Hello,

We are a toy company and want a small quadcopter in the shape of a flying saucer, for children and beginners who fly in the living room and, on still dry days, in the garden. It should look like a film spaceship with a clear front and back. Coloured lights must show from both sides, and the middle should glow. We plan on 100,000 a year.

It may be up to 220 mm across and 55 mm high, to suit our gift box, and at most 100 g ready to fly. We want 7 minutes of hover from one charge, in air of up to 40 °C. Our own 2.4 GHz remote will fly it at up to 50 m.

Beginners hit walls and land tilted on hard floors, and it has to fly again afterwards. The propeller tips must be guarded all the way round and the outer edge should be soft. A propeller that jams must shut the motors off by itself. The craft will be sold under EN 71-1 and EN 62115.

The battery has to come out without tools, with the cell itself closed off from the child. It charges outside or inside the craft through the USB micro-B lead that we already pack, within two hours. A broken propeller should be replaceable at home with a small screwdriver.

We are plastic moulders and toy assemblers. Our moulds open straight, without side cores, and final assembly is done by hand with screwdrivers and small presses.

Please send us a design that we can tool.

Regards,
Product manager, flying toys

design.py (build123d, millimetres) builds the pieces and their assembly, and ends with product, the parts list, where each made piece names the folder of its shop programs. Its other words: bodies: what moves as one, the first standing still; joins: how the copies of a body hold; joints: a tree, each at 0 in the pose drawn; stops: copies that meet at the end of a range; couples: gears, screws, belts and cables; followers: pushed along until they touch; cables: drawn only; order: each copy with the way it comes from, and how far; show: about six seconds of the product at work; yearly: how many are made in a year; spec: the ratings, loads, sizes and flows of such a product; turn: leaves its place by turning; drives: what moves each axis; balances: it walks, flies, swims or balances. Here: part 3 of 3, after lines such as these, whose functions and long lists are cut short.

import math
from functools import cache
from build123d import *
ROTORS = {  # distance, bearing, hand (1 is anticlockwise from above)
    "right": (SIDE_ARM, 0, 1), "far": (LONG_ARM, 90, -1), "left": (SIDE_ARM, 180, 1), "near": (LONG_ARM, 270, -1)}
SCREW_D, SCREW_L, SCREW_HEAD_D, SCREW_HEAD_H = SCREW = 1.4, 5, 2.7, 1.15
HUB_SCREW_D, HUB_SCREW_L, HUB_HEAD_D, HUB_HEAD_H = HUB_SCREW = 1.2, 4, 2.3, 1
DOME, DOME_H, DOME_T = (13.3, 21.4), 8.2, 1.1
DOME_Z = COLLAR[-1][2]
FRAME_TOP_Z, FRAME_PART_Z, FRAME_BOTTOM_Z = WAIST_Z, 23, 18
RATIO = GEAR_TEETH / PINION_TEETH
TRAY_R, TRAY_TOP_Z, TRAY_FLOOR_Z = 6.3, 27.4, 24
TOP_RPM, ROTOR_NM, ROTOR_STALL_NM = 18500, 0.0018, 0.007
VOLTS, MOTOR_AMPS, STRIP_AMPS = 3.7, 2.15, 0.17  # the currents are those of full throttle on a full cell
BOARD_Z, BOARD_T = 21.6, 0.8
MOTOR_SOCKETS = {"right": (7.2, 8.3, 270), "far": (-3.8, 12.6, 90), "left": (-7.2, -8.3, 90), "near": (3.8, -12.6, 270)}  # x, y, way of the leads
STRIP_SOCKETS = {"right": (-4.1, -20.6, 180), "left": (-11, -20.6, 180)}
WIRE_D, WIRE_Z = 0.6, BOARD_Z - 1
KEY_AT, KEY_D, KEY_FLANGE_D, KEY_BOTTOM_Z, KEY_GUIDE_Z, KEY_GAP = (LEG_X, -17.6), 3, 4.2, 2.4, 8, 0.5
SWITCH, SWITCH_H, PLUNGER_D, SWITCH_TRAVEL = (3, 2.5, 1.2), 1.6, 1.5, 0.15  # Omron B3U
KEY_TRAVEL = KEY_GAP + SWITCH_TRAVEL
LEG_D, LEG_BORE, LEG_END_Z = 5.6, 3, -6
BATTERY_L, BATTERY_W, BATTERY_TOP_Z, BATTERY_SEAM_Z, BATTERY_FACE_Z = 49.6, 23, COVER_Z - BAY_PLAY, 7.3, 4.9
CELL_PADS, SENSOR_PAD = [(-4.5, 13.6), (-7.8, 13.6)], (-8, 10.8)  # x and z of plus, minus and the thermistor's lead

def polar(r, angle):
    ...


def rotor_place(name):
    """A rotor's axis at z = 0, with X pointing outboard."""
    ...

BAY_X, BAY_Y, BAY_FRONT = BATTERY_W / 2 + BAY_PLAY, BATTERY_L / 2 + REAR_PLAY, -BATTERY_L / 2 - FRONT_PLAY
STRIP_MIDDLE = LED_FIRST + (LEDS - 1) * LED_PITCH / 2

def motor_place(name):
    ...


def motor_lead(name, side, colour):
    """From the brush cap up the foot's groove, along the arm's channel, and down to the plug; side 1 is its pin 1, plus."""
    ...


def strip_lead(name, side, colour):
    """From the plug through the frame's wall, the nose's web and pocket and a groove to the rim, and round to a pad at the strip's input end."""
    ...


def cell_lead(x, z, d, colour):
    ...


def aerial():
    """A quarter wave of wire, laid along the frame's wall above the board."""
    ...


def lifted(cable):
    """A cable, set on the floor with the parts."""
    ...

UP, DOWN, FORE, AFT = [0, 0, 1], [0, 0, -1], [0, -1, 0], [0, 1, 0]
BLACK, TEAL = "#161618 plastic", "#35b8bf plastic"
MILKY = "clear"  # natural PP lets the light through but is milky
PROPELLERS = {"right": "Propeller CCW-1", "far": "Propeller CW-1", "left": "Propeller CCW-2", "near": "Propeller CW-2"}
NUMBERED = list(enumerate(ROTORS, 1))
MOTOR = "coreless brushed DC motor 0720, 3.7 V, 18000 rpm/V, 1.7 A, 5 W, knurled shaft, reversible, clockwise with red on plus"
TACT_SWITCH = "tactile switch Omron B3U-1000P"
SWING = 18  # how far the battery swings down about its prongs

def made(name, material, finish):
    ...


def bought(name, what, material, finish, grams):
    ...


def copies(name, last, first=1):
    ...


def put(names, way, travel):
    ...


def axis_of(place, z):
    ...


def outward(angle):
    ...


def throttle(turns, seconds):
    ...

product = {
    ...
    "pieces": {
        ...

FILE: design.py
        **made("Turret", "ABS", BLACK),
        **made("Dome", "PC", "#f0281e plastic"),  # translucent, and lit from the board
        **made("Upper light rail right", "PP", MILKY),
        **made("Upper light rail left", "PP", MILKY),
        **made("Lower light rail right", "PP", MILKY),
        **made("Lower light rail left", "PP", MILKY),
        **made("Pinion", "acetal (POM)", "white plastic"),
        **made("Rotor gear", "PA6", "#e6e2d6 plastic"),
        **made("Rotor shaft", "stainless steel 420", "stainless steel"),
        **made("Propeller CCW", "PP", TEAL),
        **made("Propeller CW", "PP", TEAL),
        **made("Foot", "PP", BLACK),
        **made("Flight board", "FR4", "green plastic"),
        **made("Power button", "ABS", BLACK),
        **made("Barometer pad", "foam", "dark grey plastic"),  # open-cell polyurethane
        **made("Belly cover", "ABS", BLACK),
        **made("Battery case", "ABS", BLACK),
        **made("Battery lid", "ABS", BLACK),
        **made("Protection board", "FR4", "green plastic"),
        **made("Charge board", "FR4", "green plastic"),
        # The strips change colour as they run
        **bought("LED strip", "flexible LED strip, 4 mm, 10 x WS2812B-2020 RGB, 3.7 V 0.6 W, self-adhesive", "PET", "#ff3a24 plastic", 0.7),
        **bought("Motor can", MOTOR, "steel", "nickel steel", 2.7),
        **bought("Motor armature", MOTOR, "copper", "copper", 0.6),
        **bought("Bush", "oiled sintered bronze flanged bush 1.5 x 2.5 x 2, knurled outside", "sintered bronze", "bronze", 0.05),
        **bought("Motor socket", "Molex Pico-Lock 205338-0002 socket, 2 pins, 6.5 A", "PA6", BLACK, 0.15),
        **bought("Motor plug", "Molex Pico-Lock 205341-0202 keyed plug, 2 pins, 6.5 A", "PA6", "white plastic", 0.08),
        **bought("Strip socket", "Molex Pico-EZmate 78171-0003 socket, 3 pins, 3 A", "PA6", BLACK, 0.05),
        **bought("Strip plug", "Molex Pico-EZmate 78172-0003 keyed plug, 3 pins, 3 A", "PA6", "white plastic", 0.05),
        **bought("Blade header", "battery blade connector, header, 4 blades, 2.0 mm pitch, 5 A a blade", "PA6", "brass", 0.3),
        **bought("Blade socket", "battery blade connector, socket, 4 ways, 2.0 mm pitch, 5 A a way", "PA6", BLACK, 0.2),
        **bought("Board link", "pin header, 1 x 3, 1.27 mm pitch, 2.5 mm insulator, 1 A", "PA6", BLACK, 0.05),
        **bought("Power switch", TACT_SWITCH, "PA6", "stainless steel", 0.02),
        **bought("Switch plunger", TACT_SWITCH, "PA6", BLACK, 0.01),
        **bought("Cell", "lithium polymer pouch cell 902038, 3.7 V 0.5 Ah, 25C, three leads, with a 10k NTC thermistor on the middle of the pouch", "aluminium", "aluminium", 13),
        **bought("USB socket", "USB micro-B socket Molex 47346-0001, 5 V 1.8 A", "stainless steel 304", "stainless steel", 0.2),
        "Hub screw": {"bought": f"TAPPING {HUB_SCREW_D}x{HUB_SCREW_L}"},  # the nylon grips the thread that it forms
        **{f"{place} screw": {"bought": f"TAPPING {SCREW_D}x{SCREW_L}"} for place in ("Foot", "Rail", "Dome", "Board", "Cover")},
    },
    "bodies": {
        "craft": ["Frame-1"],
        **{f"{name} rotor": [f"Rotor gear-{k}", f"Rotor shaft-{k}", PROPELLERS[name], f"Hub screw-{k}"] for k, name in NUMBERED},
        **{f"{name} armature": [f"Motor armature-{k}", f"Pinion-{k}"] for k, name in NUMBERED},
        "button": ["Power button-1"],
        "plunger": ["Switch plunger-1"],
    },
    "joins": [
        # Hot-melt for polyolefins; the pocket, the dome's rim, the pegs and the turret's socket take the knocks.
        *[[name, "Disc-1", "glue"] for name in ("Frame-1", "Cannon right-1", "Cannon left-1", "Turret-1")],
        # Strips, pad and cell are stuck on with double-sided tape
        *[[name, "Disc-1", "glue"] for name in copies("LED strip", 2)],
        ["Barometer pad-1", "Frame-1", "glue"],
        ["Cell-1", "Battery case-1", "glue"],
        *[[name, "Frame-1", "press"] for name in copies("Motor can", 4) + copies("Bush", 8)],
        *[[f"Pinion-{k}", f"Motor armature-{k}", "press"] for k, _ in NUMBERED],
        *[[f"Rotor gear-{k}", f"Rotor shaft-{k}", "press"] for k, _ in NUMBERED],
        *[[name, "Flight board-1", "solder"] for name in copies("Motor socket", 4) + copies("Strip socket", 2) + ["Blade header-1", "Power switch-1"]],
        *[[f"{kind} plug-{k}", f"{kind} socket-{k}", "snap"] for kind, count in (("Motor", 4), ("Strip", 2)) for k in range(1, count + 1)],
        *[[name, "Protection board-1", "solder"] for name in ("Blade socket-1", "Board link-1")],
        *[[name, "Charge board-1", "solder"] for name in ("USB socket-1", "Board link-1")],
        ["Battery lid-1", "Battery case-1", "weld"],  # ultrasonic
        # The module is no fixture: the user draws the latch back and swings it out about its prongs
        *[[name, "Belly cover-1", "snap"] for name in ("Battery case-1", "Battery lid-1")],
    ],
    "joints": [
        *[{"name": f"{name} rotor", "type": "hinge", "on": "craft", "moves": f"{name} rotor",
           "at": axis_of(rotor_place(name), TRAY_FLOOR_Z), "axis": UP} for name in ROTORS],
        *[{"name": f"{name} motor", "type": "hinge", "on": "craft", "moves": f"{name} armature",
           "at": axis_of(motor_place(name), FRAME_PART_Z), "axis": UP} for name in ROTORS],
        {"name": "power button", "type": "slide", "on": "craft", "moves": "button", "at": axis_of(Pos(*KEY_AT), FRAME_BOTTOM_Z), "axis": UP, "range": [0, KEY_TRAVEL]},
        {"name": "switch", "type": "slide", "on": "craft", "moves": "plunger", "at": axis_of(Pos(*KEY_AT), BOARD_Z - SWITCH_H), "axis": UP, "range": [0, SWITCH_TRAVEL]},
    ],
    "stops": [
        {"joint": "power button", "at": 0, "between": ["Power button-1", "Belly cover-1"]},
        {"joint": "power button", "at": KEY_TRAVEL, "between": ["Power button-1", "Switch plunger-1"]},
        {"joint": "switch", "at": SWITCH_TRAVEL, "between": ["Switch plunger-1", "Power switch-1"]},
    ],
    "followers": [{"joint": "switch", "between": ["Switch plunger-1", "Power button-1"], "toward": -1}],
    "couples": [{"follows": f"{name} motor", "drive": f"{name} rotor", "ratio": -RATIO, "between": [f"Pinion-{k}", f"Rotor gear-{k}"]} for k, name in NUMBERED],
    "drives": [{"joint": f"{name} rotor", "by": [f"Motor can-{k}", f"Motor armature-{k}"],
                "rated": ROTOR_NM, "peak": ROTOR_STALL_NM, "speed": TOP_RPM * 6} for k, name in NUMBERED],
    # Rails
    #   VBAT   the cell, 3.0 to 4.2 V, 3.8 A in a hover and 8.9 A at full throttle: cell leads > protection board (12 A fuse F1, and the
    #          protector U1 with its two switches, which opens at about 15 A) > blade socket > blade header > flight board
    #   VLED   VBAT through the high-side switch Q5, 0.35 A: both strips
    #   +3V0   regulator U5, 50 mA: controller U1, radio U2, inertial sensor U3, barometer U4, amplifiers U6 to U9, the dome's LED
    #   VBUS   5 V from the USB socket, 0.3 A: charge board > board link > protection board. The thermistor on the pouch reaches the
    #          charger by the cell's third lead and the link; the lamp D1 is lit while the cell charges
    # Loads
    #   motors right, far, left, near: transistors Q1 to Q4 (5 A, 20 A in a pulse, with freewheel diodes) > sockets J1 to J4 (6.5 A) > two leads each;
    #          1.2 A in a hover, 2.15 A at full throttle, 6.3 A if blocked. Each transistor has a 20 milliohm shunt with an amplifier (U6 to U9,
    #          gain 20) that U1 reads: over 3 A (1.2 V) for 50 ms, in which a blocked winding warms by 4 K, it stops all four motors.
    #          All four sockets have plus on pin 1. The gears reverse the turn: the plugs of the anticlockwise rotors have the red lead
    #          in pin 1, those of the clockwise rotors, whose pods have a pip, the blue one
    #   strips right, left: VLED, data and ground > sockets J5, J6 > three leads each, to the pads before the first LED
    #   power button: SW1 passes under 0.1 mA to wake the regulator, and the controller then holds it on
    #   stop key on the remote, which is not built: aerial > U2 > U1, which lets the four gates fall to their pull-down resistors
    "cables": [lifted(cable) for cable in [
        *[motor_lead(name, side, colour) for name, (_, _, hand) in ROTORS.items() for side, colour in ((hand, "red"), (-hand, "blue"))],
        *[strip_lead(name, side, colour) for name in STRIP_SOCKETS for side, colour in ((1, "red"), (0, "green"), (-1, "black"))],
        *[cell_lead(*at, 1.4, colour) for at, colour in zip(CELL_PADS, ("red", "black"))],
        cell_lead(*SENSOR_PAD, WIRE_D, "yellow"),
        aerial(),
    ]],

    "order": [
        {"put": ["Frame-1"]},
        put(copies("Bush", 4), UP, 8),
        put(copies("Bush", 8, 5), DOWN, 8),
        *[step for k, name in NUMBERED for step in (
            {"group": f"{name} motor", "steps": [{"put": [f"Motor can-{k}", f"Motor armature-{k}"]}, put([f"Pinion-{k}"], UP, 6)]},
            put([f"@{name} motor"], DOWN, 16))],
        put(copies("Rotor shaft", 4), DOWN, 15),
        put(copies("Rotor gear", 4), UP, 8),
        put(copies("Foot", 4), DOWN, 15),
        put(copies("Foot screw", 4), DOWN, 16),
        {"group": "saucer", "steps": [
            {"put": ["Disc-1"]},
            put(["LED strip-1"], outward(STRIP_MIDDLE), 20),
            put(["LED strip-2"], outward(180 - STRIP_MIDDLE), 20),
            put(["Upper light rail right-1", "Upper light rail left-1"], UP, 18),
            put(["Lower light rail right-1", "Lower light rail left-1"], DOWN, 14),
            put(copies("Rail screw", 8), DOWN, 14),
            put(["Cannon right-1", "Cannon left-1", "Turret-1"], UP, 14)]},
        put(["@saucer"], UP, 30),
        put(["Dome-1"], UP, 10),
        put(copies("Dome screw", 2), DOWN, 30),
        put(["Barometer pad-1"], DOWN, 15),
        {"group": "controller", "steps": [
            {"put": ["Flight board-1"]},
            put(copies("Motor socket", 4) + copies("Strip socket", 2) + ["Blade header-1"], DOWN, 5),
            put(["Power switch-1", "Switch plunger-1"], DOWN, 5)]},
        put(["@controller"], DOWN, 20),
        put(copies("Board screw", 2), DOWN, 14),
        *[{"put": [f"Motor plug-{k}"], "path": [[round(v, 1) for v in (*polar(6, MOTOR_SOCKETS[name][2]), 0)], [0, 0, -10]]} for k, name in NUMBERED],
        put(copies("Strip plug", 2), DOWN, 10),
        {"group": "belly", "steps": [{"put": ["Belly cover-1"]}, put(["Power button-1"], UP, 18)]},
        put(["@belly"], DOWN, 20),
        put(copies("Cover screw", 4), DOWN, 30),
        put(list(PROPELLERS.values()), UP, 14),
        put(copies("Hub screw", 4), UP, 14),
        {"group": "battery", "steps": [
            {"put": ["Battery case-1"]},
            {"group": "pack", "steps": [
                {"put": ["Protection board-1"]},
                put(["Blade socket-1", "Board link-1"], FORE, 6),
                {"group": "charger", "steps": [{"put": ["Charge board-1"]}, put(["USB socket-1"], AFT, 6)]},
                put(["@charger"], FORE, 8),
                put(["Cell-1"], FORE, 6)]},
            put(["@pack"], DOWN, 15),
            put(["Battery lid-1"], DOWN, 10)]},
        {"put": ["@battery"], "turn": {"at": axis_of(Pos(0, BAY_FRONT), BATTERY_SEAM_Z - 1.5), "axis": [1, 0, 0], "angle": -SWING},
         "path": [[0, *(round(v, 2) for v in polar(3.5, -SWING))], [0, 0, -25]]},
    ],
    "show": [
        {"move": {"power button": KEY_TRAVEL}, "seconds": 0.3},
        {"move": {"power button": 0}, "seconds": 0.2},
        {"light": True, "seconds": 0.6},
        throttle((1, 1, 1, 1), 1),
        throttle((5, 5, 5, 5), 1.5),
        throttle((9, 8, 7, 8), 1),
        throttle((12, 12, 10, 10), 1),
        throttle((16, 14, 14, 12), 1),
    ],
    "spec": {"grams": 75, "size": [None, None, DOME_Z + DOME_H - LEG_END_Z], "volts": VOLTS, "watts": 13.5, "run_hours": 0.12, "use": "toy"},
}
